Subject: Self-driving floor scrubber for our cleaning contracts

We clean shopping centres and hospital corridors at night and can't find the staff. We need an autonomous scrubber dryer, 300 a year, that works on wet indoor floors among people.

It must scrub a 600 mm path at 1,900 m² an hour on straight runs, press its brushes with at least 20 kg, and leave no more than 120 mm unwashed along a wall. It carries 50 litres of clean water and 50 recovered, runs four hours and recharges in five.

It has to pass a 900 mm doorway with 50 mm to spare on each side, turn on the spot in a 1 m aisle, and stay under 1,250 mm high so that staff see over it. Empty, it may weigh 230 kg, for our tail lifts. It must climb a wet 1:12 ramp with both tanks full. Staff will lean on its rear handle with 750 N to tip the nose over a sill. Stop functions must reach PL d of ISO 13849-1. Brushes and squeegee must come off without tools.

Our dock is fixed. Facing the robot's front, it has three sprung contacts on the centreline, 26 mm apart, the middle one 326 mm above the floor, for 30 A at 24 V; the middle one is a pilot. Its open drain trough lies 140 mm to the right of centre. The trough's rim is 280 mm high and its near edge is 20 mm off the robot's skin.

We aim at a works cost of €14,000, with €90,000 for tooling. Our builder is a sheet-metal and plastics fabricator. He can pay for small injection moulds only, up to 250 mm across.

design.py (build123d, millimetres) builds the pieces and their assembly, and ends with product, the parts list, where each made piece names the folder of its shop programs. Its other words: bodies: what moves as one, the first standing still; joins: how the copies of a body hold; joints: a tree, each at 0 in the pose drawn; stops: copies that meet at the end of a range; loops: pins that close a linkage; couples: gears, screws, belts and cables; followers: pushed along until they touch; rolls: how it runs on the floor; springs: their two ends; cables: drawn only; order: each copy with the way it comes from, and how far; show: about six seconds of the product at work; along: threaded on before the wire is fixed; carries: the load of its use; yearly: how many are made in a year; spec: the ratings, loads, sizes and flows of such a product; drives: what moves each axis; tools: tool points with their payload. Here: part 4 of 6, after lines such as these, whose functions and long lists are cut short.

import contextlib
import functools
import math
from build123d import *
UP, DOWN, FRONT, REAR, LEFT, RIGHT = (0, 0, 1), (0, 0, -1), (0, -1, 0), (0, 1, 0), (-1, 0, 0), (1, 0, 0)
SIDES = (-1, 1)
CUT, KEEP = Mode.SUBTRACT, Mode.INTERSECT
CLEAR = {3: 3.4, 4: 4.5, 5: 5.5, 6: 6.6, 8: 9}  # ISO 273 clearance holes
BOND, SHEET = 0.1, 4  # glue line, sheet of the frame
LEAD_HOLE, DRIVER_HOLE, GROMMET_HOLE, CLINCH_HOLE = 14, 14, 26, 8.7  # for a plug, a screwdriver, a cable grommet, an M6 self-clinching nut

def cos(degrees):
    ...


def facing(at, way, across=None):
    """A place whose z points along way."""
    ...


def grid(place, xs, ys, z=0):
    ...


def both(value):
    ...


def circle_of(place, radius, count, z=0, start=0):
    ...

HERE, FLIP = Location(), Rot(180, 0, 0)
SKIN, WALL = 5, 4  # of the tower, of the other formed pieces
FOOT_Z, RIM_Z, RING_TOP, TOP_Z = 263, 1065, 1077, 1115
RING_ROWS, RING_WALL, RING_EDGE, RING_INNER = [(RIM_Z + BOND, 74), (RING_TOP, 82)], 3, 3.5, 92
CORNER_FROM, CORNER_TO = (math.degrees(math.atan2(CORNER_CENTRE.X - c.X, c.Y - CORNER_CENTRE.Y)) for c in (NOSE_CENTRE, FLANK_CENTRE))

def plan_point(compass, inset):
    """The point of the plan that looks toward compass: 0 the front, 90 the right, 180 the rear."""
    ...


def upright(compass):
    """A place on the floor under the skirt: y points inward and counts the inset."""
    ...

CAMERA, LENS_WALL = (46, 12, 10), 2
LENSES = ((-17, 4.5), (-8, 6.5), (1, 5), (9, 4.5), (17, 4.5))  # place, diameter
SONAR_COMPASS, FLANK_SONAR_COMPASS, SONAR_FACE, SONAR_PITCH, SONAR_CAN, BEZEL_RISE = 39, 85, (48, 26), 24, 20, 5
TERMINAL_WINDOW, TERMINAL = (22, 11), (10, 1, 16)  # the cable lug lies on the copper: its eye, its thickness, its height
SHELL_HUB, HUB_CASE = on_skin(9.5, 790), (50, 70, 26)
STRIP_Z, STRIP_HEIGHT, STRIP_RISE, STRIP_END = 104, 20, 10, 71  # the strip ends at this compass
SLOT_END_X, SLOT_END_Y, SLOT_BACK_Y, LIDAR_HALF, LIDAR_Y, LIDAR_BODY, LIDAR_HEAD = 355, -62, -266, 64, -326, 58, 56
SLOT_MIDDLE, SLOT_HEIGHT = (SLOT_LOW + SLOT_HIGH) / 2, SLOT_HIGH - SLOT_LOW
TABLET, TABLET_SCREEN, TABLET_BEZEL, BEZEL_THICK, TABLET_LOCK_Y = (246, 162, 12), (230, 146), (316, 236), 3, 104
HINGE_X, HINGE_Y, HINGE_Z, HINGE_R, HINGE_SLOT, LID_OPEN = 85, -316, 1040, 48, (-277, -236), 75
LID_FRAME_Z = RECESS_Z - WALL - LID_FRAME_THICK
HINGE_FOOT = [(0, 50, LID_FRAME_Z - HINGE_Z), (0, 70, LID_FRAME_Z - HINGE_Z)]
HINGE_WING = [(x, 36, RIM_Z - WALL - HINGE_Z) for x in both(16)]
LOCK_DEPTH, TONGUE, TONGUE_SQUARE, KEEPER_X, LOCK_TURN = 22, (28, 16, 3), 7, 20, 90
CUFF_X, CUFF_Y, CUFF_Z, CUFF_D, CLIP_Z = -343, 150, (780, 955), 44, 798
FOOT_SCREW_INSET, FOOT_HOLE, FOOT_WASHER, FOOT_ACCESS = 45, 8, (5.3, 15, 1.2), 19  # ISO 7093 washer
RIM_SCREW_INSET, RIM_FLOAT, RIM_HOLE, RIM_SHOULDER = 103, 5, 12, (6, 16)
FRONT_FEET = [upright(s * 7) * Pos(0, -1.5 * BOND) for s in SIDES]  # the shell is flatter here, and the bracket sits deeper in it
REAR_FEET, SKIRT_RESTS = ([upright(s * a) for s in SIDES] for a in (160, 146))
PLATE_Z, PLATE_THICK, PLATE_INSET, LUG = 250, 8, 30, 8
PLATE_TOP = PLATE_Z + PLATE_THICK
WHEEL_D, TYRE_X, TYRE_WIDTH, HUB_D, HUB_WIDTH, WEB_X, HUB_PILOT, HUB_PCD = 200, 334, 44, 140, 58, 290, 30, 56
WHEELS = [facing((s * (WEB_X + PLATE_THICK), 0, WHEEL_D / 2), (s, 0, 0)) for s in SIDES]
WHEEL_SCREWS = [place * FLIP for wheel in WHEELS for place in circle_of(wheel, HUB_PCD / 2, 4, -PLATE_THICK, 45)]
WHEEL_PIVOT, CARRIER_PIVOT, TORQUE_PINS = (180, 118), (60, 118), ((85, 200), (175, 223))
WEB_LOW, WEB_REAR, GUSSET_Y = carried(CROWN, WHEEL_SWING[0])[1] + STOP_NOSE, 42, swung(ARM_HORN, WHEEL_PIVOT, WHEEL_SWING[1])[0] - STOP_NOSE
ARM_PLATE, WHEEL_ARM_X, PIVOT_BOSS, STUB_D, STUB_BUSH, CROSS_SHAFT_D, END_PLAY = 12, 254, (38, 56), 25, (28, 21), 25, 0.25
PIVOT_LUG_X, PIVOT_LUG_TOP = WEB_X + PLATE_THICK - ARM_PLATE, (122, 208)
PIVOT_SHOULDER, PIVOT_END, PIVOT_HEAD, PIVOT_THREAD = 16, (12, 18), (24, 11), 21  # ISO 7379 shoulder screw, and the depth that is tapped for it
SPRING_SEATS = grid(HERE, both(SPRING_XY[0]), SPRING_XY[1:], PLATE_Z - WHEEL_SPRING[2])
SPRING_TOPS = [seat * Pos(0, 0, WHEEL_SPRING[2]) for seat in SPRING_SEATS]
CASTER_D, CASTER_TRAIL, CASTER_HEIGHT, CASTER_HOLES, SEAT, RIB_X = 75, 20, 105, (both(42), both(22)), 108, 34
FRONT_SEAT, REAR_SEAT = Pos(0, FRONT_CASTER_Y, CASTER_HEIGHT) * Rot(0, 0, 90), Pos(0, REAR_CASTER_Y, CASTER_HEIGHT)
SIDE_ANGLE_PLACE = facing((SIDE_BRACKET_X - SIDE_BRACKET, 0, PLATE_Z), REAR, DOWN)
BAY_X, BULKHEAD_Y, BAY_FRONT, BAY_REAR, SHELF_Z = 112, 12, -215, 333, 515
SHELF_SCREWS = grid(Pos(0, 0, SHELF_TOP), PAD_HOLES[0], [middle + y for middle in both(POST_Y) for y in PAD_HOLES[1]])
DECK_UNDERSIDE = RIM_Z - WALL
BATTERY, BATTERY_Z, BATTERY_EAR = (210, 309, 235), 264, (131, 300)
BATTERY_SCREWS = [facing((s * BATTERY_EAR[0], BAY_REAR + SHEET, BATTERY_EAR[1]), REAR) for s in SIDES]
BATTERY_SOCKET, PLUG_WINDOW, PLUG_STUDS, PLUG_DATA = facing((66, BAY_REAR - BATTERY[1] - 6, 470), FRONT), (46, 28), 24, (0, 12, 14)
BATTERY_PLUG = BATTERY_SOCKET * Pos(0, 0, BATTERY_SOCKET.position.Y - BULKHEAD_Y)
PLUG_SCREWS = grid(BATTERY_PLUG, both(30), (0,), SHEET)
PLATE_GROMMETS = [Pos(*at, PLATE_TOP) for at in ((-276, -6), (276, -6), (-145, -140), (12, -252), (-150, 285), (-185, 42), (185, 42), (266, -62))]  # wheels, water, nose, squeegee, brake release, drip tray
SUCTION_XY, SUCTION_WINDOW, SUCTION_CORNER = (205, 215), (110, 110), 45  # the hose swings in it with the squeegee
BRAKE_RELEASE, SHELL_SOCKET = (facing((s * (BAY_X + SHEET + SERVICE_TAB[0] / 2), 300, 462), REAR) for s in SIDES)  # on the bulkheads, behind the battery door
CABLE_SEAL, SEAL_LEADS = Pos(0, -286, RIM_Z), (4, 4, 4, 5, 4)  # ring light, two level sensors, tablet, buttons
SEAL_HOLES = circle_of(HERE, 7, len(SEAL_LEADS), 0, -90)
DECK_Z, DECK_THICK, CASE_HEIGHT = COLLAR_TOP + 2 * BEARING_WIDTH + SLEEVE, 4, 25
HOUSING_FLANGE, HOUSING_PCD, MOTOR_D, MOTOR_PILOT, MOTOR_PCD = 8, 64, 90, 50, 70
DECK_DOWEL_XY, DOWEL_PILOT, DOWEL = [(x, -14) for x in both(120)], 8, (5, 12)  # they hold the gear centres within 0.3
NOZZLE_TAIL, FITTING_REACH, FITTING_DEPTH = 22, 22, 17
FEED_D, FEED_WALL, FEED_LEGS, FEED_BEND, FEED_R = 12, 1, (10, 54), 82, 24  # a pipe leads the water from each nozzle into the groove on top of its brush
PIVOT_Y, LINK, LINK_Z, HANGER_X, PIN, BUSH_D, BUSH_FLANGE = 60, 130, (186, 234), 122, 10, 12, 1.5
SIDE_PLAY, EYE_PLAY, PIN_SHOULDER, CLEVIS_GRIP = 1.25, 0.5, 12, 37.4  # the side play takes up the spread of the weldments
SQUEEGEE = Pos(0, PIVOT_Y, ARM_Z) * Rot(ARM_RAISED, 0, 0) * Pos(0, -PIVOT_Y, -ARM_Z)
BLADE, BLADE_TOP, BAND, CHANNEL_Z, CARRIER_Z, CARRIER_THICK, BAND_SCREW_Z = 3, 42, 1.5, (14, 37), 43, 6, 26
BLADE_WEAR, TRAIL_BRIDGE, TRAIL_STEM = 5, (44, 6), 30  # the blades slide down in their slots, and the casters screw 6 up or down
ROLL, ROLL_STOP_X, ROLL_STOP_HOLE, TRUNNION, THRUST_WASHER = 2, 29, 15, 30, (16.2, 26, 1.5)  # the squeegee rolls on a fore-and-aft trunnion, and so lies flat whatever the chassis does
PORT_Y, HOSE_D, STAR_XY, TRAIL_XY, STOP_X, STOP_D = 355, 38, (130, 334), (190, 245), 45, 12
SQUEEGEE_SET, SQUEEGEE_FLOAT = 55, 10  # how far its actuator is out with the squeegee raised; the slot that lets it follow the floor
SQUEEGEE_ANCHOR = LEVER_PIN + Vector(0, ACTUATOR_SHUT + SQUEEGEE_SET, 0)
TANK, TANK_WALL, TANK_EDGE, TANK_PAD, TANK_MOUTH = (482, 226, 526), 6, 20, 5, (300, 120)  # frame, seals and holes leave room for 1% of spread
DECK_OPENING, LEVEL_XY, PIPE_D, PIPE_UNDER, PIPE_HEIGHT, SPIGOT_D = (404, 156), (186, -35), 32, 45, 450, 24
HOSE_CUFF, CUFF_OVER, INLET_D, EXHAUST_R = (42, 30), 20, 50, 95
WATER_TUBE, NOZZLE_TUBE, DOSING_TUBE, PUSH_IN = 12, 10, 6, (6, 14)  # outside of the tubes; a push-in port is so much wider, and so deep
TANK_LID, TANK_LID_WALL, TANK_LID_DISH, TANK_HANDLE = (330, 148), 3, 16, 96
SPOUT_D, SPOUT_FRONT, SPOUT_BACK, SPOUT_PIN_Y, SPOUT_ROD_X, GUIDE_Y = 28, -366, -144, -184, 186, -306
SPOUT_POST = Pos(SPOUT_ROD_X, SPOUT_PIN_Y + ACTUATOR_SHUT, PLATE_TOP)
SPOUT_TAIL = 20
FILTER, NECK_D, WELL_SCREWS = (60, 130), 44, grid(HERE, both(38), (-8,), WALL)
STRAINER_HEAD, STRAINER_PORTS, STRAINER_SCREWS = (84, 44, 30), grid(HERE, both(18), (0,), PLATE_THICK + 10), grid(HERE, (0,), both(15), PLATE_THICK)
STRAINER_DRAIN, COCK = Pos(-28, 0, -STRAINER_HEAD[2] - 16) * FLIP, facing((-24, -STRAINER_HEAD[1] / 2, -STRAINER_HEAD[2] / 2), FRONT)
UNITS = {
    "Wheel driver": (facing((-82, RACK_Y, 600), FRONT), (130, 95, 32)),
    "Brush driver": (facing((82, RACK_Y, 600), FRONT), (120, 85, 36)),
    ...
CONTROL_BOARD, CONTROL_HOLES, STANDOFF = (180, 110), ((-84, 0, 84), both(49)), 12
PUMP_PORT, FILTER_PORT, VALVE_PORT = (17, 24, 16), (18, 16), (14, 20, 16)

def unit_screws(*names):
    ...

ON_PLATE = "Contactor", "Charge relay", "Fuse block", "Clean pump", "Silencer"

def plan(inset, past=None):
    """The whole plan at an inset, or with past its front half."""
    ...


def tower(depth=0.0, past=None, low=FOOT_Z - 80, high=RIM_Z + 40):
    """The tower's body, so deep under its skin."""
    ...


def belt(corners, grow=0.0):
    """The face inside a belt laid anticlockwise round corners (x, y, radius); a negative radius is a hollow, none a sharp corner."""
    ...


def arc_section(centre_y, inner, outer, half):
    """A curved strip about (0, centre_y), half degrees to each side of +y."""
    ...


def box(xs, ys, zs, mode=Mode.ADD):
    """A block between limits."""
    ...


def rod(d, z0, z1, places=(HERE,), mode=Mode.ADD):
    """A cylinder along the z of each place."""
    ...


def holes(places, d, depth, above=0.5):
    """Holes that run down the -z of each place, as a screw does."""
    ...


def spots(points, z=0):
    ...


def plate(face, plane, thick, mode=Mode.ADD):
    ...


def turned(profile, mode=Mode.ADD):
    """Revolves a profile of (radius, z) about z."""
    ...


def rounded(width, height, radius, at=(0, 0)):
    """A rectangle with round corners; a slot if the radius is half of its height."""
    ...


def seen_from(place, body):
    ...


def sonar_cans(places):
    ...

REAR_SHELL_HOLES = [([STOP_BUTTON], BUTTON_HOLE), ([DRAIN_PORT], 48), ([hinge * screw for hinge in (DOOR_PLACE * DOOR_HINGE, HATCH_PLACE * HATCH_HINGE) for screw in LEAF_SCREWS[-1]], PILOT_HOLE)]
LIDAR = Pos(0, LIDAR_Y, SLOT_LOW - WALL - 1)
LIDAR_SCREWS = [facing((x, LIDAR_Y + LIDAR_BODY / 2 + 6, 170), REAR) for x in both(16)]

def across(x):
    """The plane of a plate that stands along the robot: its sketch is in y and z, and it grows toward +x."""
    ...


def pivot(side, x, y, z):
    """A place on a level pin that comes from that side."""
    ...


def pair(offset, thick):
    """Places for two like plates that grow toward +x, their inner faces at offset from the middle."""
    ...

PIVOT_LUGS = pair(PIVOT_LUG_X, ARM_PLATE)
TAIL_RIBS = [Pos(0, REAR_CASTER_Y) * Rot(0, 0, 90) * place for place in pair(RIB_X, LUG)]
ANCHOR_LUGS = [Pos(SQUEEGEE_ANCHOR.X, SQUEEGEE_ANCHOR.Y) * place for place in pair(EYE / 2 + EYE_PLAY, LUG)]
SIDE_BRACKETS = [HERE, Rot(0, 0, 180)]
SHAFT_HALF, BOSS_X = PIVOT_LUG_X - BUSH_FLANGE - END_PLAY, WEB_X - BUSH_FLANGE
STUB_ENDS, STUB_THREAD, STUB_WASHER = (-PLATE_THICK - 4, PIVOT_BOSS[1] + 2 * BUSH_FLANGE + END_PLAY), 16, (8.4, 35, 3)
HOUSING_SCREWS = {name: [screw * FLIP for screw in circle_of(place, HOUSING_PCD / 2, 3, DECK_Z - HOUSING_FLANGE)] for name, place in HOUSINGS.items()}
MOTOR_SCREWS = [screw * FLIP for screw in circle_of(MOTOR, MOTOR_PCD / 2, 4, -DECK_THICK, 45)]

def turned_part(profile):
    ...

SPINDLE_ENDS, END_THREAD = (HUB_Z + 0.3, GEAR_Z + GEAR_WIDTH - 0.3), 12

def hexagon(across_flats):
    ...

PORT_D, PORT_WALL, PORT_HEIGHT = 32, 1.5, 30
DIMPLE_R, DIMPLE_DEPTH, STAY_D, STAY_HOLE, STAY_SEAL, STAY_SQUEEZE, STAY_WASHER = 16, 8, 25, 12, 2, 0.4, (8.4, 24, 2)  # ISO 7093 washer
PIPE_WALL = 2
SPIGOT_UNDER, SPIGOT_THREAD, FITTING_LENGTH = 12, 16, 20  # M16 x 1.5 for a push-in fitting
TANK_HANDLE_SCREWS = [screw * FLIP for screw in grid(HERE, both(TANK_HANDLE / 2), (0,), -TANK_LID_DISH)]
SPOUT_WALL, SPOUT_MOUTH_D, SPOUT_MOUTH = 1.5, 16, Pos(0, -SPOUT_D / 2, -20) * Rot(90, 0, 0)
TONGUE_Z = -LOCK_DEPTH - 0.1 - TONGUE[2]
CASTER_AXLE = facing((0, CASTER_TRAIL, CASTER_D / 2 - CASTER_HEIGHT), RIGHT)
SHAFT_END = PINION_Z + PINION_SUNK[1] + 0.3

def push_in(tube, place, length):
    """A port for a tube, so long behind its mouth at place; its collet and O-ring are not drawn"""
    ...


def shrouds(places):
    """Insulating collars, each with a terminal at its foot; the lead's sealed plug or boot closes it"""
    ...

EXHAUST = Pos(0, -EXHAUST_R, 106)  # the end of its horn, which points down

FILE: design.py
def make_vacuum_motor():
    with BuildPart() as motor:
        turned([(INLET_D / 2, 0), (58, 0), (58, 4), (38, 4), (38, 22), (70, 26), (70, 84), (44, 90), (44, 150), (36, 166), (0, 166), (0, 48), (INLET_D / 2, 48)])
        plate(rounded(36, 54, 17, (0, 9 - EXHAUST_R)), Plane.XY.offset(38), 36)
        rod(PIPE_D, -HOSE_CUFF[1] - 3, 0, [EXHAUST])
        holes([EXHAUST], PIPE_D - 2 * PIPE_WALL, 50)
        screws = circle_of(HERE, 50, 4, 4, 45)
        holes(screws, CLEAR[4], 4)
        rod(14, 4, 100, screws, CUT)
    return motor.part


def make_inlet_seal():
    """A funnel with a soft lip, in the vacuum motor's inlet: the standpipe may stand 3 aside."""
    rim, lip = INLET_D / 2 + 0.3, PIPE_D / 2 - 0.4
    return turned_part([(rim - 3, 0.5), (rim, 0.5), (rim, 26), (rim - 3, 26), (rim - 3, 6), (lip + 2, 18), (lip + 2, 24), (lip, 24), (lip, 17), (rim - 3, 2)])


def make_hose_cuff():
    """Stretched over a pipe and clamped; the hose is screwed into its far end."""
    (d, length), bore = HOSE_CUFF, PIPE_D / 2 - 0.8
    return turned_part([(bore, 0), (d / 2 - 1, 0), (d / 2 - 1, 4), (d / 2, 4), (d / 2, 14), (d / 2 - 1, 14), (d / 2 - 1, length), (bore, length)])


def make_tank_fitting():
    with BuildPart() as fitting:
        plate(hexagon(22), Plane.XY, 6)
        rod(SPIGOT_THREAD, -SPIGOT_UNDER, 0)
        push_in(WATER_TUBE, Pos(0, 0, FITTING_LENGTH), FITTING_LENGTH)
        rod(WATER_TUBE - 2, -SPIGOT_UNDER, FITTING_LENGTH, mode=CUT)
    return fitting.part


TERMINAL_BARREL = Pos(8, 0, TERMINAL[2])


def make_cable_lug():
    """A ring terminal whose barrel is bent up from the eye."""
    eye, thick, height = TERMINAL
    with BuildPart() as lug:
        plate(belt([(0, 0, eye / 2), (7, 0, 3)]), Plane.XY, thick)
        rod(5.6, thick - height - 0.5, 0, [TERMINAL_BARREL])
        holes([Pos(0, 0, thick)], 5.3, thick)
        holes([TERMINAL_BARREL], 3.6, 9)
    return lug.part


def make_shell_hub():
    """All the front shell's sensors and lights plug into it; its back is foam tape."""
    width, length, depth = HUB_CASE
    with BuildPart() as hub:
        plate(rounded(width, length, 4), Plane.XY.offset(-depth), depth)
        add(seen_from(SHELL_HUB, tower(SKIN + BOND)), mode=KEEP)
    return hub.part


def make_battery_plug():
    """The battery slides onto it; its two poles and the socket of its data contacts face forward."""
    with BuildPart() as plug:
        plate(rounded(72, 34, 4), Plane.XY, SHEET)
        plate(rounded(PLUG_WINDOW[0] - 2, PLUG_WINDOW[1] - 2, 3), Plane.XY.offset(BULKHEAD_Y - BATTERY_SOCKET.position.Y), 14)
        shrouds(grid(HERE, both(PLUG_STUDS / 2), (0,), SHEET))
        rod(8, 0, PLUG_DATA[2], [Pos(*PLUG_DATA[:2])])
        holes([seen_from(BATTERY_PLUG, screw) for screw in PLUG_SCREWS], CLEAR[4], SHEET)
    return plug.part


def make_battery():
    width, length, height = BATTERY
    with BuildPart() as battery:
        box(both(width / 2), (BAY_REAR - length, BAY_REAR + SHEET), (0, height))
        fillet(battery.edges().filter_by(Axis.Y), 6)
        ear = BATTERY_EAR[1] - BATTERY_Z
        box(both(BATTERY_EAR[0] + 11), (BAY_REAR, BAY_REAR + SHEET), (ear - 16, ear + 16))
        box(both(60), (BAY_REAR, BAY_REAR + 24), (130, 146))
        box(both(48), (BAY_REAR + SHEET, BAY_REAR + 16), (120, 150), CUT)
        with Locations(Pos(0, 0, -BATTERY_Z) * BATTERY_SOCKET):
            Box(40, 22, 6, align=(Align.CENTER, Align.CENTER, Align.MAX))
        holes([Pos(0, 0, -BATTERY_Z) * screw for screw in BATTERY_SCREWS], CLEAR[6], SHEET)
    return battery.part


def make_lidar():
    with BuildPart() as lidar:
        plate(rounded(LIDAR_BODY, LIDAR_BODY, 5), Plane.XY.offset(-52), 52)
        rod(LIDAR_HEAD, 0, SLOT_HEIGHT + 2)
        holes([seen_from(LIDAR, screw) for screw in LIDAR_SCREWS], 4, 14)
    return lidar.part


def make_depth_camera():
    with BuildPart() as camera:
        box(both(CAMERA[0] / 2), both(CAMERA[1] / 2), (-CAMERA[2], 0))
        for x, d in LENSES:
            holes([Pos(x, 0)], d - 1, 0.4)
    return camera.part


def make_sonar():
    with BuildPart() as sonar:
        plate(rounded(*SONAR_FACE, SONAR_FACE[1] / 2), Plane.XY, 3)
        rod(SONAR_CAN, -18, 0, sonar_cans([HERE]))
        rod(SONAR_CAN - 1, 2.5, 3, sonar_cans([HERE]), CUT)
    return sonar.part


def make_video_camera():
    return turned_part([(0, -28), (12, -28), (12, 0), (16, 0), (16, 2), (10, 3), (10, 1), (0, 2)])


def make_tablet():
    with BuildPart() as tablet:
        plate(rounded(*TABLET[:2], 8), Plane.XY, TABLET[2] + BOND)
    return tablet.part


def make_bumper_strip():
    """A switch edge in its rail, bent round the bumper or the rear skirt."""
    with BuildPart() as strip:
        half = STRIP_HEIGHT / 2
        right = [plan_point(a, 0) for a in (STRIP_END, 45, CORNER_FROM)]
        points = [*right, plan_point(0, 0), *(Vector(-p.X, p.Y) for p in reversed(right))]
        with BuildLine(Plane.XY.offset(STRIP_Z)) as path:
            for k in (0, 2, 4):
                ThreePointArc(*points[k:k + 3])
        with BuildSketch(upright(STRIP_END) * Pos(0, -BOND, STRIP_Z) * Location(Plane.YZ)):
            with BuildLine():
                Polyline((-3.5, half - 3), (-3.5, half), (0, half), (0, -half), (-3.5, -half), (-3.5, 3 - half))
                ThreePointArc((-3.5, 3 - half), (-STRIP_RISE, 0), (-3.5, half - 3))
            make_face()
        sweep(path=path.line)
    return strip.part


def make_ring_light():
    with BuildPart() as strip:
        plate(Face(plan(RING_INNER - 5)), Plane.XY.offset(RIM_Z + BOND), 7)
        plate(Face(plan(RING_INNER - 2)), Plane.XY.offset(RIM_Z), 9, CUT)
    return strip.part


def make_hinge_leaf():
    top = DECK_UNDERSIDE - HINGE_Z
    with BuildPart() as leaf:
        for side in SIDES:
            plate(belt([(0, 0, 6), (44, top - 9), (44, top), (2, top)]), across(side * 14 - 7.8), 15.6)
        rod(5, -10, 10, [pivot(1, 0, 0, 0)])
        holes(spots([point[:2] for point in HINGE_WING], top), 5, 8)
    return leaf.part


HINGE_REACH = Vector(HINGE_SLOT[0] - HINGE_Y, DECK_UNDERSIDE - HINGE_Z)
HINGE_LEG = math.degrees(math.atan2(HINGE_REACH.Y, HINGE_REACH.X) - math.asin(5 / HINGE_REACH.length)) - LID_OPEN  # the leg meets the top plate when the lid is open


def make_hinge_arm():
    top = LID_FRAME_Z - HINGE_Z
    with BuildPart() as arm:
        plate(Rot(0, 0, HINGE_LEG) * rounded(HINGE_R + 13, 10, 4.9, (HINGE_R / 2 + 1.5, 0)), across(-6), 12)
        plate(Rot(0, 0, (HINGE_LEG + 30) / 2 - 90) * arc_section(0, HINGE_R, HINGE_R + 10, (30 - HINGE_LEG) / 2), across(-6), 12)
        plate(belt([(HINGE_R * cos(30), 22), (52, 22), (52, top - 10), (78, top - 10), (78, top), (HINGE_R * cos(30), top)]), across(-6), 12)
        holes([pivot(1, 7, 0, 0)], 5.1, 14)
        holes([Pos(*point) for point in HINGE_FOOT], 5, 8)
    return arm.part


def make_tank_handle():
    with BuildPart() as handle:
        box(both(TANK_HANDLE / 2 + 6), both(6), (0, 28))
        box(both(TANK_HANDLE / 2 - 6), both(7), (0, 20), CUT)
        fillet(handle.edges().filter_by(Axis.Y).group_by(Axis.Z)[-1], 6)
        holes([Pos(x, 0) * FLIP for x in both(TANK_HANDLE / 2)], 5, 10)
    return handle.part


PIPE_SLEEVE = (PIPE_D - 1.6, PIPE_D + 6, 20)  # rubber, squeezed by a fifth on the pipe
PIPE_ELBOW_END, PIPE_SOCKET, HOLDER_REACH = (80, 30), 16, 38


def make_pipe_elbow():
    """Tops a standpipe, and reaches in under the tank's mouth."""
    with BuildPart() as elbow:
        add(pipe_bend(PIPE_D, PIPE_D - 2 * PIPE_WALL, PIPE_ELBOW_END))
        rod(PIPE_D + 8, -PIPE_SOCKET, 0)
        rod(PIPE_D, -PIPE_SOCKET, 0, mode=CUT)
        rod(PIPE_D + 8, 0, 2)
        rod(PIPE_D - 2 * PIPE_WALL, 0, 2, mode=CUT)
    return elbow.part


def make_hanging(d, length):
    """A holder with a float cage or a filter bag under it. It pulls off the level end of an elbow, along x, and lifts straight out of the tank's mouth."""
    spigot, under, half = facing((0, 0, 0), RIGHT), Pos(HOLDER_REACH, 0), PIPE_D / 2 + 2
    with BuildPart() as part:
        box((0, HOLDER_REACH + 22), both(22), both(half))
        rod(PIPE_SLEEVE[1] + 6, -PIPE_SLEEVE[2], 3, [spigot])
        rod(d, -half - length, -half, [under])
        box((3, HOLDER_REACH + 19), both(19), both(half - 3), CUT)
        rod(PIPE_SLEEVE[1], -PIPE_SLEEVE[2], 0, [spigot], CUT)
        rod(PIPE_D - 2 * PIPE_WALL, -1, 4, [spigot], CUT)
        rod(d - 4, 2 - half - length, -half - 2, [under], CUT)
        rod(PIPE_D - 2 * PIPE_WALL, -half - 3, 0, [under], CUT)
        with Locations(*circle_of(under, d / 2, 4, -half - length / 2)):
            Box(10, 10, length - 24, mode=CUT)
    return part.part


def make_stay_seal():
    """Lines a hole in the tank; its flange lies inside, under the end of a stay."""
    inside, r = -TANK_WALL, STAY_HOLE / 2 + 0.3
    return turned_part([(3.7, inside - STAY_SEAL), (STAY_D / 2, inside - STAY_SEAL), (STAY_D / 2, inside), (r, inside), (r, -0.5), (3.7, -0.5)])


def make_strainer():
    """The cock lies ahead of the screen, so the bowl unscrews with the tank full."""
    width, length, height = STRAINER_HEAD
    with BuildPart() as strainer:
        plate(rounded(width, length, 6), Plane.XY.offset(-height), height)
        rod(length, -height - 65, -height, [Pos(18, 0)])
        for mouth in STRAINER_PORTS:
            push_in(WATER_TUBE, mouth, mouth.position.Z)
        push_in(WATER_TUBE, STRAINER_DRAIN, 16)
        holes(STRAINER_SCREWS, 5, PLATE_THICK + 10)
        holes([COCK], 10, 14)
    return strainer.part


def make_cock_lever():
    """Drawn at run; a quarter turn shuts the tank off, and a half turn drains it."""
    with BuildPart() as lever:
        rod(9.9, -13.95, 6)
        plate(belt([(0, 0, 8), (32, 0, 5)]), Plane.XY.offset(2), 6)
    return lever.part


def make_level_sensor():
    """Its float rides the whole stem, over a chain of reed contacts; it is drawn at rest on its collar."""
    return turned_part([(0, -490), (6, -490), (6, -486), (10, -486), (10, -461), (4, -461), (4, -14), (11, -14), (11, 0), (14, 0), (14, 10), (0, 10)])


def make_bottle():
    with BuildPart() as bottle:
        plate(rounded(96, 50, 10, (0, -2)), Plane.XY.offset(-240), 240)
        rod(NECK_D, 0, 20)
        holes([Pos(0, 0, -240) * FLIP], DOSING_TUBE, PUSH_IN[1])
        holes(WELL_SCREWS, 5, 14)
    return bottle.part


def make_filter():
    """Its cover unscrews from above, and the element comes out with it."""
    d, length = FILTER
    with BuildPart() as housing:
        plate(rounded(92, d, 12), Plane.XY.offset(-14), 14)
        rod(d, -length, 0)
        rod(NECK_D, 0, 20)
        for x in both(FILTER_PORT[0]):
            push_in(WATER_TUBE, Pos(x, 0, -length - FILTER_PORT[1]) * FLIP, FILTER_PORT[1] + 1)
        holes(WELL_SCREWS, 5, 14)
    return housing.part


NOZZLE_TIP = -CASE_HEIGHT - 2 * DECK_THICK - 4


def make_nozzle():
    """Its 2 mm orifice shares the water evenly among the three."""
    return turned_part([(1, NOZZLE_TIP), (3, NOZZLE_TIP), (3, -12), (5, -12), (5, 0), (8, 0), (8, 3.5), (5, 3.5), (5, NOZZLE_TAIL), (2, NOZZLE_TAIL), (2, NOZZLE_TIP + 4), (1, NOZZLE_TIP + 2)])


def make_spout_tail():
    bore = SPOUT_D / 2 - SPOUT_WALL - BOND
    return turned_part([(4.5, -12), (bore, -12), (bore, 0), (SPOUT_D / 2, 0), (SPOUT_D / 2, 3), (9, 4), (9, SPOUT_TAIL), (WATER_TUBE / 2, SPOUT_TAIL), (WATER_TUBE / 2, 6), (4.5, 6)])


def make_fitting(ends):
    """A push-in tee or bend on a nozzle's tail; its arms run along x between ends."""
    with BuildPart() as fitting:
        rod(16, -FITTING_DEPTH, 11)
        rod(14, *ends, [facing((0, 0, 3), RIGHT)])
        rod(NOZZLE_TUBE, -FITTING_DEPTH, 0, mode=CUT)
        rod(8, -1, 8, mode=CUT)
        rod(7, *ends, [facing((0, 0, 3), RIGHT)], CUT)
    return fitting.part


ELBOW_R, ELBOW_END = 26, (50, 48)


def pipe_bend(outside, bore, end):
    """Rises from the origin, and runs level along x to its end."""
    with BuildPart() as bend:
        with BuildLine(Plane.XZ) as path:
            FilletPolyline((0, 0), (0, end[1]), end, radius=ELBOW_R)
        with BuildSketch():
            Circle(outside / 2)
            Circle(bore / 2, mode=CUT)
        sweep(path=path.line)
    return bend.part


def make_hose_elbow():
    return pipe_bend(HOSE_D + 2, PORT_D - 1.8, ELBOW_END)  # it is stretched over the port


def make_drain_cuff():
    """Its cap stands on a waist, above a bead."""
    low, high, r = CUFF_Z[0] - CLIP_Z, CUFF_Z[1] - CLIP_Z, CUFF_D / 2
    return turned_part([(14, low), (r - 2, low), (r - 2, high - 56), (r + 1, high - 53), (r + 1, high - 50), (r - 4, high - 47), (r - 4, high - 43), (r, high - 41), (r + 1, high - 2), (r - 1, high), (0, high), (0, high - 6), (14, high - 6)])


def make_grommet():
    return turned_part([(20, -7), (24, -7), (24, 1.2), (29, 1.2), (29, 3), (20, 4)])


def make_cable_grommet():
    r = GROMMET_HOLE / 2
    return turned_part([(r - 3, -9), (r + 0.4, -9), (r + 0.4, 0), (r + 3, 0), (r + 3, 1), (r + 2, 2), (r - 2, 2), (r - 3, 1)])


def make_cable_seal():
    """A split plug that grips each lead in a hole of its own."""
    r = GROMMET_HOLE / 2
    with BuildPart() as seal:
        turned([(0, -9), (r + 1, -9), (r + 1, 0), (r + 3, 0), (r + 3, 2), (r + 1, 4), (0, 4)])
        for hole, d in zip(SEAL_HOLES, SEAL_LEADS):
            holes([hole], d, 9, 4)
    return seal.part

def make_rim_grommet():
    r, bore = RIM_HOLE / 2, RIM_SHOULDER[0] / 2 - 0.2
    return turned_part([(bore, -WALL - 1.5), (r + 0.3, -WALL - 1.5), (r + 0.3, 0), (r + 2.5, 0), (r + 2.5, 2), (bore, 2)])


def make_blanking_plug():
    r = FOOT_ACCESS / 2
    return turned_part([(0, -WALL), (r + 0.2, -WALL), (r + 0.2, 0), (r + 1.5, 0), (r + 1, 0.8), (0, 0.8)])


def make_edge_trim():
    """Lines the window of the suction hose."""
    def ring(grow):
        return rounded(*(side + 2 * grow for side in SUCTION_WINDOW), SUCTION_CORNER + grow)
    with BuildPart() as trim:
        plate(ring(0.4), Plane.XY.offset(-PLATE_THICK - 3), PLATE_THICK + 3)
        plate(ring(6), Plane.XY, 3)
        plate(ring(-3), Plane.XY.offset(-PLATE_THICK - 3), PLATE_THICK + 6, CUT)
    return trim.part


def make_nozzle_grommet():
    """Seals a nozzle's tip in the mouth of its feed pipe."""
    r = FEED_D / 2 - FEED_WALL
    return turned_part([(2.8, -DECK_THICK - 1), (r + 0.2, -DECK_THICK - 1), (r + 0.2, 0), (r + 2.5, 0), (r + 2.5, 1.5), (2.8, 1.5)])


def make_splash_strip():
    """Stands higher than the light ring, so that spilt water leaves over the ring and not toward the hinge slots; its ends are notched under the ring."""
    with BuildPart() as strip:
        for top, inset in ((RING_TOP + 3, RING_INNER + 0.2), (RING_TOP - RING_WALL - 0.2, RING_INNER - 1.8)):
            with BuildPart():
                box(both(300), (HINGE_SLOT[1] + 6, HINGE_SLOT[1] + 14), (RIM_Z + BOND, top))
                plate(Face(plan(inset)), Plane.XY.offset(RIM_Z), 20, KEEP)
    return strip.part


def make_dowel():
    d, length = DOWEL
    return turned_part([(0, 0), (d / 2 - 0.5, 0), (d / 2, 0.5), (d / 2, length - 0.5), (d / 2 - 0.5, length), (0, length)])


def make_disc(d, height):
    return turned_part([(0, 0), (d / 2, 0), (d / 2, height), (0, height)])


def make_insert():
    return turned_part([(3, -10), (3.5, -10), (3.5, 0), (3, 0)])


# ================================================================ The pieces
BLACK, SILVER, FRAME, STEEL = "black plastic", "#c9cbcf paint", "dark grey paint", "stainless steel"
S235, INOX, ALU, SHEET_ALU = "mild steel S235", "stainless steel 304", "aluminium 6061-T6", "aluminium 5052-H32"
MADE = {
    ("ABS", SILVER): "Front shell, Rear shell, Bumper, Rear skirt, Slot floor, Slot ceiling, Battery door, Hatch, Pod",
    ("ABS", "#101012 plastic"): "Centre pod, Panel frame, Light rail, Switch box",
    ("ABS", "#85878b plastic"): "Slot wall",
    ("ABS", "#2c2d30 plastic"): "Lid, Tablet cradle, Tank lid",
    ("PC", "#ff5a3c plastic"): "Light ring",
    ("acrylic", "#0c0c0e plastic"): "Front panel, Tablet bezel",
    ("acrylic", "#ff6a1e plastic"): "Diffuser",
    ("PA12", SILVER): "Right cheek, Left cheek, Camera nose, Corner bezel, Flank bezel, Outlet cover",
    ("PA12", "#101012 paint"): "Panel bezel, Speaker cover",
    ("PA12", BLACK): "Lidar housing, Charge block, Door keeper, Hatch keeper, Grip, Hose clip, Seam tab, Knob pad, Bumper rest, Bumper pad, Spout guide, Drip tray",
    (S235, FRAME): "Chassis plate, Wheel web, Pivot lug, Gusset, Hanger, Nose rib, Tail rib, Caster seat, Anchor lug, Actuator post, Foot pad, Cross bulkhead, Left bulkhead, Right bulkhead, Shelf, Post, Post cap, Handle socket, "
                   "Side bracket, Side angle, Service tab, Wheel arm, Pivot boss, Cross shaft, Torque link, Deck cover, Deck lug, Lift link, Yoke arm, Yoke tube, Yoke lug, Arm cheek, Arm lever, Arm beam, Swing beam",
    (S235, "zinc steel"): "Hub carrier, Carrier stub, Spring seat",
    (S235, "black paint"): "Handlebar, Handle plug",
    (INOX, STEEL): "Deck plate, Gear case, Carrier, Trail bridge, Swing pin, Squeegee plate, Rear wall, Front wall, Rear band, Front band, Suction port, Spout, Spout lug, Stop pin, "
                   "Foot bracket, Rim bracket, Skirt bracket, Feed pipe, Splash wall, Splash band",
    ("stainless spring steel 301", STEEL): "Float spring, Centring spring",
    ("spring steel", "black paint"): "Wheel spring",
    ("stainless steel 420", STEEL): "Spindle",
    ("stainless steel 303", STEEL): "Bearing sleeve, Deck spacer, Deck dowel, Pinion, Float plunger",
    (ALU, "aluminium"): "Bearing housing, Brush hub, Gear hub, Hub cone, Spring post",
    (SHEET_ALU, "aluminium"): "Rack, Lid frame",
    (SHEET_ALU, SILVER): "Top plate",
    ("acetal (POM)", "white plastic"): "Spur gear, Battery rail, Float guide, Tank stay",
    ("HDPE", "#9fb4c4 plastic"): "Clean tank",
    ("HDPE", "#55595e plastic"): "Recovery tank, Standpipe, Overflow pipe, Drain stub, Tank spigot",
    ("rubber NR", "#b5382c rubber"): "Rear blade, Front blade",
    ("rubber EPDM", "black rubber"): "Tank pad, Splash skirt",
    ("foam", "black rubber"): "Tank seal, Lid gasket, Case gasket",
    ("copper", "nickel"): "Charging plate",
    ("FR4", "green plastic"): "Control board, Light board",
}
PIECES = {name: {"folder": name.lower().replace(" ", "_"), "material": material, "finish": finish} for (material, finish), names in MADE.items() for name in names.split(", ")}
PIECES["Panel bezel"]["folder"], PIECES["Gear hub"]["folder"] = "flank_bezel", "brush_hub"


def thread(d, pitch, start, end, male=False):
    return {"male": male, "d": d, "pitch": pitch, "from": list(start), "to": list(end)}


def tapped(places, d, depth):
    pitch = {4: 0.7, 5: 0.8, 6: 1, 8: 1.25}[d]
    return [thread(d, pitch, place.position, (place * Pos(0, 0, -depth)).position) for place in places]


def stem(d, pitch, z0, z1):
    return [thread(d, pitch, (0, 0, z0), (0, 0, z1), True)]


def bought(name, what, finish=None, grams=None, material=None, threads=None):
    details = {"bought": what, "finish": finish, "grams": grams, "material": material, "threads": threads}
    PIECES[name] = {key: value for key, value in details.items() if value}


HUB_MOTOR = "8 inch brushless hub motor 24 V 250 W with 5:1 planetary gear, encoder, spring-applied brake with cable release, and solid tyre"
GEARMOTOR = "brushless geared motor 24 V 400 W, 720 rpm at its shaft, IP65"
ACTUATOR = "linear actuator 24 V 30 W, 60 mm stroke, 500 N, self-locking, limit switches, potentiometer and bushed eyes, IP65"
PLATE_CASTER, DAMPED_CASTER = "twin-wheel plate caster 75 mm with brake, zinc-plated, polyurethane on ball bearings, 250 kg", "damping plate caster 75 mm, zinc-plated, polyurethane on ball bearings, 250 kg"
SMALL_CASTER, BEARING = f"stem caster 28 mm, M8 x {TRAIL_STEM}", "stainless ball bearing 6203-2RS, 17 x 40 x 12"
LID_HINGE, DISC_BRUSH = "concealed counterbalance torque hinge, spring 3 N m, friction 4 N m", "disc brush 190 mm, PP block with water groove and steel ring, nylon bristles"
DOOR_BUTT, CAM_LOCK = "stainless butt hinge 96 x 40", "quarter-turn cam lock 22 mm with detent, keyed alike"
RELEASE = "brake release pull 22 mm with detent, switch and two Bowden cables"
STRAINER_UNIT = "solution strainer with clear bowl, 80 mesh stainless screen and three-way ball cock with detent, 12 mm push-in ports, brass M5 inserts"
bought("Wheel stator", HUB_MOTOR, "steel", 2900, threads=tapped([p * FLIP for p in circle_of(HERE, HUB_PCD / 2, 4, 0, 45)], 8, 16))
bought("Wheel rotor", HUB_MOTOR, "black paint", 2000)
bought("Tyre", HUB_MOTOR, "black rubber", 900)
bought("Brush motor", GEARMOTOR, "black paint", 4900, threads=tapped([p * FLIP for p in circle_of(HERE, MOTOR_PCD / 2, 4, 0, 45)], 6, 12))
bought("Motor shaft", GEARMOTOR, "steel", 110, threads=tapped([Pos(0, 0, SHAFT_END) * FLIP], 5, END_THREAD))
bought("Actuator", ACTUATOR, "aluminium", 850)
bought("Actuator rod", ACTUATOR, STEEL, 150)
bought("Front caster plate", PLATE_CASTER, "zinc steel", 220)
bought("Front fork", PLATE_CASTER, BLACK, 380)
bought("Twin wheel", PLATE_CASTER, "black rubber", 200)
bought("Rear caster plate", DAMPED_CASTER, "zinc steel", 220)
bought("Rear fork", DAMPED_CASTER, "zinc steel", 600)
bought("Rear wheel", DAMPED_CASTER, "black rubber", 200)
bought("Trail stem", SMALL_CASTER, STEEL, 15, threads=stem(8, 1.25, 0, TRAIL_STEM))
bought("Trail fork", SMALL_CASTER, STEEL, 35)
bought("Trail wheel", SMALL_CASTER, "grey rubber", 12)
bought("Hinge leaf", LID_HINGE, STEEL, 130, threads=tapped(spots([p[:2] for p in HINGE_WING], DECK_UNDERSIDE - HINGE_Z), 5, 8))
bought("Hinge arm", LID_HINGE, STEEL, 150, threads=tapped([Pos(*p) for p in HINGE_FOOT], 5, 8))
bought("Brush", DISC_BRUSH, "#30343a plastic", 650, "PP")
bought("Brush ring", DISC_BRUSH, "zinc steel", 25, "galvanised steel DX51D")
bought("Inner ring", BEARING, STEEL, 20)
bought("Outer ring", BEARING, STEEL, 45)
bought("Dowel", "ISO2338 {}x{}".format(*DOWEL), STEEL)
bought("Lip seal", "shaft seal DIN 3760 22 x 35 x 6", "black rubber", 8, "rubber NBR")
bought("Key", "parallel key DIN 6885 A 5 x 5 x 14, stainless", STEEL, 2)
bought("End washer", "stainless washer 5.3 x 22 x 2", STEEL, 6)
bought("Gear washer", "stainless washer 5.3 x 40 x 2", STEEL, 19)
bought("Sealing washer", "rubber washer 5 x 12 x 1", "black rubber", 0.2, "rubber EPDM")
bought("Sensor gasket", "rubber washer 22 x 30 x 2", "black rubber", 0.8, "rubber EPDM")
bought("Magnet", "MAGNET 10x3")
bought("Link bush", "flanged plain bush 10 x 12 x 8, polymer", "#d8d2b0 plastic", 1, "acetal (POM)")
bought("Swing bush", "flanged plain bush 16 x 18 x 12, polymer", "#d8d2b0 plastic", 2, "acetal (POM)")
bought("Link pin", "shoulder screw 10 x 12, M8 x 8 with locking patch, stainless", STEEL, 21, threads=stem(8, 1.25, -PIN_SHOULDER, -PIN_SHOULDER - LUG))
bought("Arm bush", "flanged plain bush 25 x 28 x 21, polymer", "#d8d2b0 plastic", 5, "acetal (POM)")
bought("Thrust washer", "thrust washer 16 x 26 x 1.5, polymer", "#d8d2b0 plastic", 1, "acetal (POM)")
for title, shoulder, grams in (("Pivot pin", PIVOT_SHOULDER, 72), ("Trunnion", TRUNNION, 95)):
    bought(title, f"shoulder screw ISO 7379 16 x {shoulder}, M12 x 18 with locking patch, zinc flake", "zinc steel", grams, threads=stem(12, 1.75, -shoulder, -shoulder - PIVOT_END[1]))
bought("Rim screw", "shoulder screw 6 x 16, M5 x 8, stainless", STEEL, 7, threads=stem(5, 0.8, -RIM_SHOULDER[1], -RIM_SHOULDER[1] - LUG))
for title, size, grams in (("Stub washer", STUB_WASHER, 21), ("Stay washer", STAY_WASHER, 6), ("Foot washer", FOOT_WASHER, 1.5)):
    bought(title, "stainless washer {} x {} x {}".format(*size), STEEL, grams)
bought("Actuator pin", "shoulder screw 10 x 20, M8 x 8 with locking patch, stainless", STEEL, 26, threads=stem(8, 1.25, -20, -28))
bought("Clevis pin", "grooved clevis pin 10 x 41, stainless", STEEL, 28)
bought("Clip", "DIN6799 8")
bought("Short anchor", "spring anchor pin M6 x 20, stainless", STEEL, 6, threads=stem(6, 1, 0, -CARRIER_THICK))
bought("Star knob", "star knob DIN 6336 32 mm, M6 x 12, stainless stud", BLACK, 20, threads=stem(6, 1, 0, -12))
bought("Side knob", "thumb screw M6 x 18, stainless", STEEL, 14, threads=stem(6, 1, 0, -18))
bought("Key lock", "screw lock M6 x 14, keyed alike", "chrome", 14, threads=stem(6, 1, 0, -14))
bought("Shell leaf", DOOR_BUTT, STEEL, 32)
bought("Door leaf", DOOR_BUTT, STEEL, 26)
bought("Cam lock", CAM_LOCK, "chrome", 40, threads=stem(22, 1, 0, -LOCK_DEPTH))
bought("Lock barrel", CAM_LOCK, "chrome", 25, threads=tapped([Pos(0, 0, TONGUE_Z + 0.2) * FLIP], 5, 10.8))
bought("Lock tongue", "cam lock tongue 28 mm, square hole 7, stainless", STEEL, 12)
bought("Release head", RELEASE, BLACK, 60, threads=stem(22, 1, 0, -20))
bought("Release knob", RELEASE, BLACK, 45)
bought("Insert", "INSERT M6x10")
bought("Clinch nut", "CLINCH M6")
bought("Lock nut", "ISO7040 M8", STEEL)
bought("Nozzle nut", "ISO4035 M10x1", STEEL)
bought("Standoff", f"STANDOFF M3x{STANDOFF}")
bought("Panel nut", "panel nut M22 x 1", BLACK, 4, threads=[thread(22, 1, (0, 0, 0), (0, 0, 4))])
for title, what, look in (("Push button", "push button 22 mm 24 V, IP65", STEEL), ("Start button", "lit push button 22 mm 24 V, IP65", "blue plastic"), ("Stop button", "emergency stop button 22 mm, 2 NC, 24 V 10 A", "red plastic"),
                          ("Power switch", "key switch 22 mm 24 V 10 A", BLACK), ("Charge socket", "charging socket 22 mm 30 A", BLACK), ("Service port", "panel socket 22 mm, Ethernet and USB", BLACK),
                          ("Shell socket", "hybrid panel socket 22 mm: 2 x 30 A, 2 x 10 A, 8 signal contacts and Ethernet, keyed, IP67", BLACK)):
    bought(title, what, look, 45, threads=stem(22, 1, 0, -20))
bought("Shell plug", "angled hybrid plug: 2 x 30 A, 2 x 10 A, 8 signal contacts and Ethernet, keyed, with latch, IP67", BLACK, 70)
bought("Battery", "LiFePO4 battery 25.6 V 120 Ah in a steel case, with thermistor, blind-mate socket and a protection board that counts the charge by a shunt and reports it on CAN", "#274b8a paint", 28000)
bought("Battery plug", "floating blind-mate battery connector, 2 shrouded poles of 120 A and 4 data contacts", BLACK, 120)
bought("Vacuum motor", "bypass vacuum motor 24 V 400 W, brushless, with its driver and isolators", "zinc steel", 2600)
for title, what, look, grams in (
        ("Wheel driver", "two-channel brushless servo driver 24 V 2 x 30 A, CAN, with brake outputs, safe torque off, safe direction and safely limited speed", "black paint", 550), ("Brush driver", "brushless driver 24 V 40 A, CAN", "black paint", 500),
        ("Converter", "DC converter 24 V to 12 V 10 A", "aluminium", 300), ("Computer", "fanless navigation computer 12 V 40 W with inertial sensor", "aluminium", 1600), ("Router", "4G and Wi-Fi router 12 V 5 W", "black paint", 250),
        ("Contactor", "sealed DC contactor 24 V 100 A with mirror contact and terminal boots", BLACK, 420), ("Charge relay", "sealed DC relay 24 V 50 A with terminal boots", BLACK, 160),
        ("Fuse block", "sealed fuse box 32 V IP67 with 100 A main fuse, key relay, a live and a switched bus with branch fuses under its cover, a separate return bar, and a keyed, shrouded socket for each lead", BLACK, 520),
        ("Clean pump", "diaphragm pump 24 V 30 W, 3 L/min, 12 mm push-in ports, on rubber feet", "black paint", 1100), ("Waste pump", "diaphragm waste pump 24 V 60 W, 10 L/min, 12 mm push-in ports, on rubber feet", "black paint", 1500),
        ("Dosing pump", "peristaltic pump 24 V 5 W, 6 mm push-in ports", "blue plastic", 200), ("Solenoid valve", "solenoid valve 24 V 6 W, push-in ports 12 and 10 mm and a 6 mm dosing inlet", BLACK, 180), ("Diverter valve", "three-way electric ball valve 24 V 5 W, 12 mm push-in ports", "blue plastic", 450),
        ("Silencer", "exhaust silencer 32 mm with filter sponge", "dark grey plastic", 250),
        ("Safety relay", "safety controller 24 V PL d with three functions: a two-channel stop with contactor feedback and three 10 A contacts, an 8k2 front switch edge with two safe outputs of its own and a back-off input, and an 8k2 rear switch edge with two safe outputs of its own", "yellow plastic", 260)):
    bought(title, what, look, grams)
bought("Lidar", "2D lidar 12 V 4 W, 270 degrees", "#1c0e0e plastic", 200, threads=tapped([seen_from(LIDAR, s) * Pos(0, 0, -6) for s in LIDAR_SCREWS], 4, 8))
bought("Depth camera", "depth camera module USB 5 V 2 W", BLACK, 15)
bought("Sonar", "twin ultrasonic sensor 5 V in a rubber sleeve", "#8b8b8b plastic", 25)
bought("Panel sonar", "twin ultrasonic sensor 5 V in a black rubber sleeve", "#151515 plastic", 25)
bought("Video camera", "video camera USB 5 V 1 W", BLACK, 30)
bought("Speaker", "loudspeaker 40 mm 3 W", BLACK, 40)
bought("Tablet", "rugged tablet 10 inch 12 V", "#f3ead8 plastic", 800)
bought("Shell hub", "sensor hub: USB hub 5 V, audio amplifier and terminals behind one multipole plug", BLACK, 70)
bought("Cable lug", "tinned copper ring terminal 6 mm2, M5, bent 90 degrees", "tin", 3, "copper")
bought("Bumper strip", "safety switch edge 20 x 10, EPDM, with 8k2 end resistor", "black rubber", 220, "rubber EPDM")
bought("Ring light", "side-view colour LED strip 24 V 12 W", "white plastic", 60)
bought("Tank handle", "bow handle 96 mm, M5", "light grey plastic", 30, threads=tapped([Pos(x, 0) * FLIP for x in both(TANK_HANDLE / 2)], 5, 10))
for title, what in (("Float", "ball float shut-off with cage, sponge and 32 mm push-on holder"), ("Bag", "filter bag with 32 mm push-on holder")):
    bought("Float cage" if title == "Float" else "Filter bag", what, "white plastic", 150, "PP")
    bought(f"{title} sleeve", what, "black rubber", 10, "rubber EPDM")
bought("Pipe elbow", "socket-fusion elbow 32 mm with long spigot", "#55595e plastic", 25, "HDPE")
bought("Stay seal", "flanged rubber seal 8 x 12, flange 25 x 2", "black rubber", 1.5, "rubber EPDM")
bought("Strainer", STRAINER_UNIT, "white plastic", 210, threads=tapped([place * Pos(0, 0, -PLATE_THICK) for place in STRAINER_SCREWS], 5, 10))
bought("Cock lever", STRAINER_UNIT, "blue plastic", 8)
bought("Level sensor", "reed-chain level sensor 490 mm, 0 to 190 ohms, M22 x 1", STEEL, 140, threads=stem(22, 1, 0, -14))
WELL_THREADS = tapped([place * Pos(0, 0, -WALL) for place in WELL_SCREWS], 5, 10)
bought("Bottle", "detergent bottle 1 L with vented cap, 6 mm push-in outlet and brass M5 inserts", "white plastic", 130, "HDPE", WELL_THREADS)
for title, microns in (("Coarse filter", 50), ("Fine filter", 20)):
    bought(title, f"top-loading filter housing with {microns} micron element, 12 mm push-in ports, threaded cover, O-ring 30 x 3 and brass M5 inserts", "white plastic", 450, threads=WELL_THREADS)
bought("Nozzle", "bulkhead water nozzle M10 x 1, 2 mm orifice, stem 10 x 18", STEEL, 25, threads=stem(10, 1, 0, -12))
bought("Spout tail", "solvent-weld adapter 25 mm with 12 mm push-in port", "dark grey plastic", 10, "PVC")
bought("Tank fitting", "push-in stud fitting 12 mm, M16 x 1.5, with sealing ring", "dark grey plastic", 12, "acetal (POM)", stem(SPIGOT_THREAD, 1.5, 0, -SPIGOT_UNDER))
bought("Hose cuff", "rubber hose cuff 32 mm with stainless band clamp", "black rubber", 35, "rubber EPDM")
bought("Inlet seal", "rubber pipe connector 50 x 32 with lip", "black rubber", 15, "rubber EPDM")
bought("Neck seal", "rubber collar 43 x 56 x 4", "black rubber", 5, "rubber EPDM")
bought("Hose tee", "push-in tee 10 mm", "dark grey plastic", 12, "acetal (POM)")
bought("Hose bend", "push-in elbow 10 mm", "dark grey plastic", 9, "acetal (POM)")
bought("Hose elbow", "rubber hose cuff 32 mm, 90 degrees", "black rubber", 70, "rubber EPDM")
bought("Drain cuff", "drain hose cuff 38 mm with cap", "#111111 rubber", 110, "rubber EPDM")
bought("Grommet", "rubber grommet 40 x 48", "black rubber", 12, "rubber EPDM")
bought("Cable grommet", "rubber grommet 20 x 26", "black rubber", 3, "rubber EPDM")
bought("Nozzle grommet", "rubber grommet 6 x 10", "black rubber", 0.5, "rubber EPDM")
bought("Rim grommet", "rubber grommet 6 x 12", "black rubber", 1, "rubber EPDM")
bought("Cable seal", "split cable seal 26 mm for five leads, IP66", "black rubber", 8, "rubber EPDM")
bought("Edge trim", "rubber edge trim for 8 mm plate", "black rubber", 25, "rubber EPDM")
bought("Blanking plug", "rubber blanking plug 19 mm", "#c9cbcf rubber", 1.5, "rubber EPDM")
bought("Splash strip", "self-adhesive rubber strip 8 x 15", "black rubber", 66, "rubber EPDM")

# ================================================================ Fitting, in the order of assembly
# Screws that turn or shake (spindles, motor, deck, squeegee, wheels, casters) go in with medium-strength thread locker.
PLACES, BODIES, JOINS, STEPS = {}, {"chassis": []}, [], [[]]


def copy_of(piece, place, body):
    PLACES.setdefault(piece, []).append(place)
    name = f"{piece}-{len(PLACES[piece])}"
    BODIES.setdefault(body, []).append(name)
    return name


def step(names, way, travel):
    """way is a direction, or a list of moves from the place outward."""
    STEPS[-1].append({"put": names, "path": [list(move) for move in way]} if isinstance(way, list) else {"put": names, "from": list(way), "travel": travel})


def put(piece, places=HERE, way=None, travel=60, body="chassis", **joined):
    """Fits copies one by one, each along its own z unless a way is given; weld=, glue= and the like name what each is joined to."""
    names = []
    for place in places if isinstance(places, list) else [places]:
        names.append(copy_of(piece, place, body))
        step(names[-1:], way or Plane(place).z_dir, travel)
        for kind, others in joined.items():
            JOINS.extend([names[-1], other, kind] for other in ([others] if isinstance(others, str) else others))
    return names if isinstance(places, list) else names[0]


def put_unit(parts, way, travel=60):
    """Fits the parts of one bought unit: piece, place and body of each."""
    names = [copy_of(*part) for part in parts]
    step(names, way, travel)
    return names


def screw(size, places, body="chassis", frame=HERE, way=None):
    standard, thread_size = size.split()
    name = {"ISO4762": "Cap screw", "ISO7380": "Button screw", "TAPPING": "Tapping screw"}[standard] + " " + thread_size
    bought(name, size, STEEL)
    return put(name, [frame * place for place in places], way, float(thread_size.split("x")[1]) + 3, body)


@contextlib.contextmanager
def bench(name, way, travel=300):
    """What is fitted inside is built aside, and then goes in as one."""
    STEPS.append([])
    yield
    steps = STEPS.pop()
    STEPS[-1].append({"group": name, "steps": steps})
    step(["@" + name], way, travel)


def fit_units(*names):
    for name in names:
        put(name, UNITS[name][0], travel=100 if name in ON_PLATE else 25)
        if name in ON_PLATE:
            screw("ISO7380 M4x8", unit_screws(name), way=[(0, 0, 280)])
        else:
            screw("ISO7380 M4x6", unit_screws(name))


def fit_with_nut(piece, place, grip, body="chassis"):
    put(piece, place, travel=55, body=body)
    put("Panel nut", place * Pos(0, 0, -grip) * FLIP, travel=48 - grip if piece == "Stop button" else 26, body=body)


def fit_end_washer(place, body, piece="End washer"):
    washer = put(piece, place, body=body)
    screw("ISO7380 M5x12", [place * Pos(0, 0, 2)], body)
    return washer


def fit_shell_screws(rim, feet):
    """The feet come first, and set the shell's height."""
    put("Foot washer", feet, travel=20)
    screw("ISO7380 M5x20", [foot * Pos(0, 0, FOOT_WASHER[2]) for foot in feet])
    put("Rim screw", [place * Pos(0, 0, RIM_SHOULDER[1] - WALL - RIM_FLOAT) for place in rim], travel=30)


def fit_cuff(end, pipe):
    """end is the mouth of the pipe, and looks out of it."""
    put("Hose cuff", end * Pos(0, 0, -CUFF_OVER), travel=25, press=pipe)


# The welded chassis; its plates stand in slots, and the pivots are drilled in line after welding
BASE = put("Chassis plate", travel=10)
put("Wheel web", pair(WEB_X, PLATE_THICK), DOWN, weld=BASE)
PIVOT_LUG_NAMES = put("Pivot lug", PIVOT_LUGS, DOWN, weld=BASE)
for side, lug in zip(SIDES, PIVOT_LUG_NAMES):
    put("Gusset", Pos(side * PIVOT_LUG_X, GUSSET_Y - PLATE_THICK / 2, PLATE_Z) * Rot(0, 0, 90 - 90 * side), DOWN, 250, weld=[BASE, lug])
put("Side angle", [turn * SIDE_ANGLE_PLACE for turn in SIDE_BRACKETS], DOWN, weld=BASE)
put("Hanger", pair(HANGER_X, LUG), DOWN, weld=BASE)
put("Caster seat", FRONT_SEAT, DOWN, weld=put("Nose rib", pair(RIB_X, LUG), DOWN, weld=BASE))
put("Caster seat", REAR_SEAT, DOWN, weld=put("Tail rib", TAIL_RIBS, DOWN, weld=BASE))
put("Anchor lug", [place * Pos(0, 0, SQUEEGEE_ANCHOR.Z) for place in ANCHOR_LUGS], DOWN, weld=BASE)
put("Actuator post", SPOUT_POST, weld=BASE)
put("Foot pad", [foot * Pos(0, FOOT_SCREW_INSET) for foot in FRONT_FEET + REAR_FEET], weld=BASE)
CROSS = put("Cross bulkhead", weld=BASE)
for side, title, screws, tab in zip(SIDES, ("Left bulkhead", "Right bulkhead"), (SHELF_SCREWS[:4] + BATTERY_SCREWS[:1], SHELF_SCREWS[4:] + BATTERY_SCREWS[1:]), (BRAKE_RELEASE, SHELL_SOCKET)):
    with bench(title.lower(), UP, 280):
        wall = put(title, weld=[BASE, CROSS])
        put("Clinch nut", [place * Pos(0, 0, -2 * SHEET) * FLIP for place in screws], travel=20, press=wall)
        put("Service tab", tab, (side, 0, 0), weld=wall)
put("Cable grommet", PLATE_GROMMETS, travel=20, press=BASE)
put("Edge trim", Pos(*SUCTION_XY, PLATE_TOP), travel=20, press=BASE)


def fit_actuator(place, out, case_body, rod_body, way, travel=60):
    return put_unit([("Actuator", place, case_body), ("Actuator rod", place * Pos(0, 0, out), rod_body)], way, travel)


def fit_clevis_pin(place, body, clip_from):
    put("Clevis pin", place * pivot(1, CLEVIS_GRIP / 2, 0, 0), travel=44, body=body)
    put("Clip", place * pivot(-1, CLEVIS_GRIP / 2 + 0.05, 0, 0) * Rot(0, 0, 90 * (clip_from[2] < 0)), [clip_from], body=body)


# The squeegee's actuator, which lies over the cross shaft; wheels and casters
fit_actuator(Plane(SQUEEGEE_ANCHOR, RIGHT, FRONT).location * Rot(0, 0, 180), SQUEEGEE_SET, "squeegee actuator", "squeegee rod", DOWN, 250)
fit_clevis_pin(Pos(SQUEEGEE_ANCHOR), "squeegee actuator", (0, 0, -30))
WHEEL_NAMES = "left wheel", "right wheel"
for side, lug, top in zip(SIDES, PIVOT_LUG_NAMES, SPRING_TOPS):
    put("Swing bush", pivot(side, PIVOT_LUG_X, *WHEEL_PIVOT) * FLIP, travel=20, press=lug)
    put("Spring post", top * FLIP)
    screw("ISO4762 M8x20", [top * Pos(0, 0, PLATE_THICK)])
with bench("axle", DOWN, 250):  # two clamps hold the springs down while the pins go in
    shaft = put("Cross shaft", pivot(1, 0, *WHEEL_PIVOT), body="wheel arms")
    for side, name, arm_place, place, seat in zip(SIDES, WHEEL_NAMES, pair(WHEEL_ARM_X, ARM_PLATE), pair(WEB_X, PLATE_THICK), SPRING_SEATS):
        body, inward, stub = f"{name} carrier", pivot(side, BOSS_X, *CARRIER_PIVOT) * FLIP, pivot(side, WEB_X, *CARRIER_PIVOT) * FLIP
        boss = put("Pivot boss", inward, body="wheel arms", weld=put("Wheel arm", arm_place, (side, 0, 0), body="wheel arms", weld=shaft))
        put("Arm bush", [inward * end for end in (FLIP, Pos(0, 0, PIVOT_BOSS[1]))], body="wheel arms", press=boss)
        with bench(body, (side, 0, 0), 100):
            hub_carrier = put("Hub carrier", place, body=body)
            put("Carrier stub", stub, body=body, weld=hub_carrier)
            put("Spring seat", seat * Rot(0, 0, 90 - 90 * side), (-side, 0, 0), body=body, weld=hub_carrier)
            put("Spring post", seat, body=body)
            screw("ISO4762 M8x20", [seat * Pos(0, 0, -LUG) * FLIP], body)
        put("Stub washer", stub * Pos(0, 0, STUB_ENDS[1]), body=body)
        screw("ISO7380 M8x16", [stub * Pos(0, 0, STUB_ENDS[1] + STUB_WASHER[2])], body)
        put("Wheel spring", seat, body=body)
put("Pivot pin", [pivot(side, SHAFT_HALF + PIVOT_SHOULDER, *WHEEL_PIVOT) for side in SIDES], body="wheel arms")
TORQUE_LINK_X = WEB_X + PLATE_THICK + BUSH_FLANGE + SIDE_PLAY
for side, name, place, wheel, screws in zip(SIDES, WHEEL_NAMES, pair(TORQUE_LINK_X, LUG), WHEELS, (WHEEL_SCREWS[:4][::-1], WHEEL_SCREWS[4:])):
    body = f"{name} link"
    with bench(body, (side, 0, 0), 60):
        put("Link bush", [pivot(side, TORQUE_LINK_X, *pin) * FLIP for pin in TORQUE_PINS], body=body, press=put("Torque link", place, body=body))
    for pin, holder in zip(TORQUE_PINS, (f"{name} carrier", "chassis")):
        put("Link pin", pivot(side, WEB_X + PLATE_THICK + PIN_SHOULDER, *pin), travel=24, body=holder)
    put_unit([("Wheel stator", wheel, f"{name} carrier"), ("Wheel rotor", wheel, name), ("Tyre", wheel, name)], Plane(wheel).z_dir, 100)
    screw("ISO4762 M8x20", screws, f"{name} carrier")
put_unit([("Front caster plate", FRONT_SEAT, "chassis"), ("Front fork", FRONT_SEAT, "front fork"), ("Twin wheel", FRONT_SEAT * CASTER_AXLE, "front roller")], DOWN)
put_unit([("Rear caster plate", REAR_SEAT, "chassis"), ("Rear fork", REAR_SEAT, "rear fork"), ("Rear wheel", REAR_SEAT * CASTER_AXLE, "rear roller")], DOWN)
screw("ISO7380 M8x12", [place * FLIP for seat in (FRONT_SEAT, REAR_SEAT) for place in grid(seat, *CASTER_HOLES, -4)])

# The squeegee's arm with its carrier
TILTED_UP, TILTED_DOWN, TILTED_REAR = Plane(SQUEEGEE).z_dir, -Plane(SQUEEGEE).z_dir, Plane(SQUEEGEE).y_dir
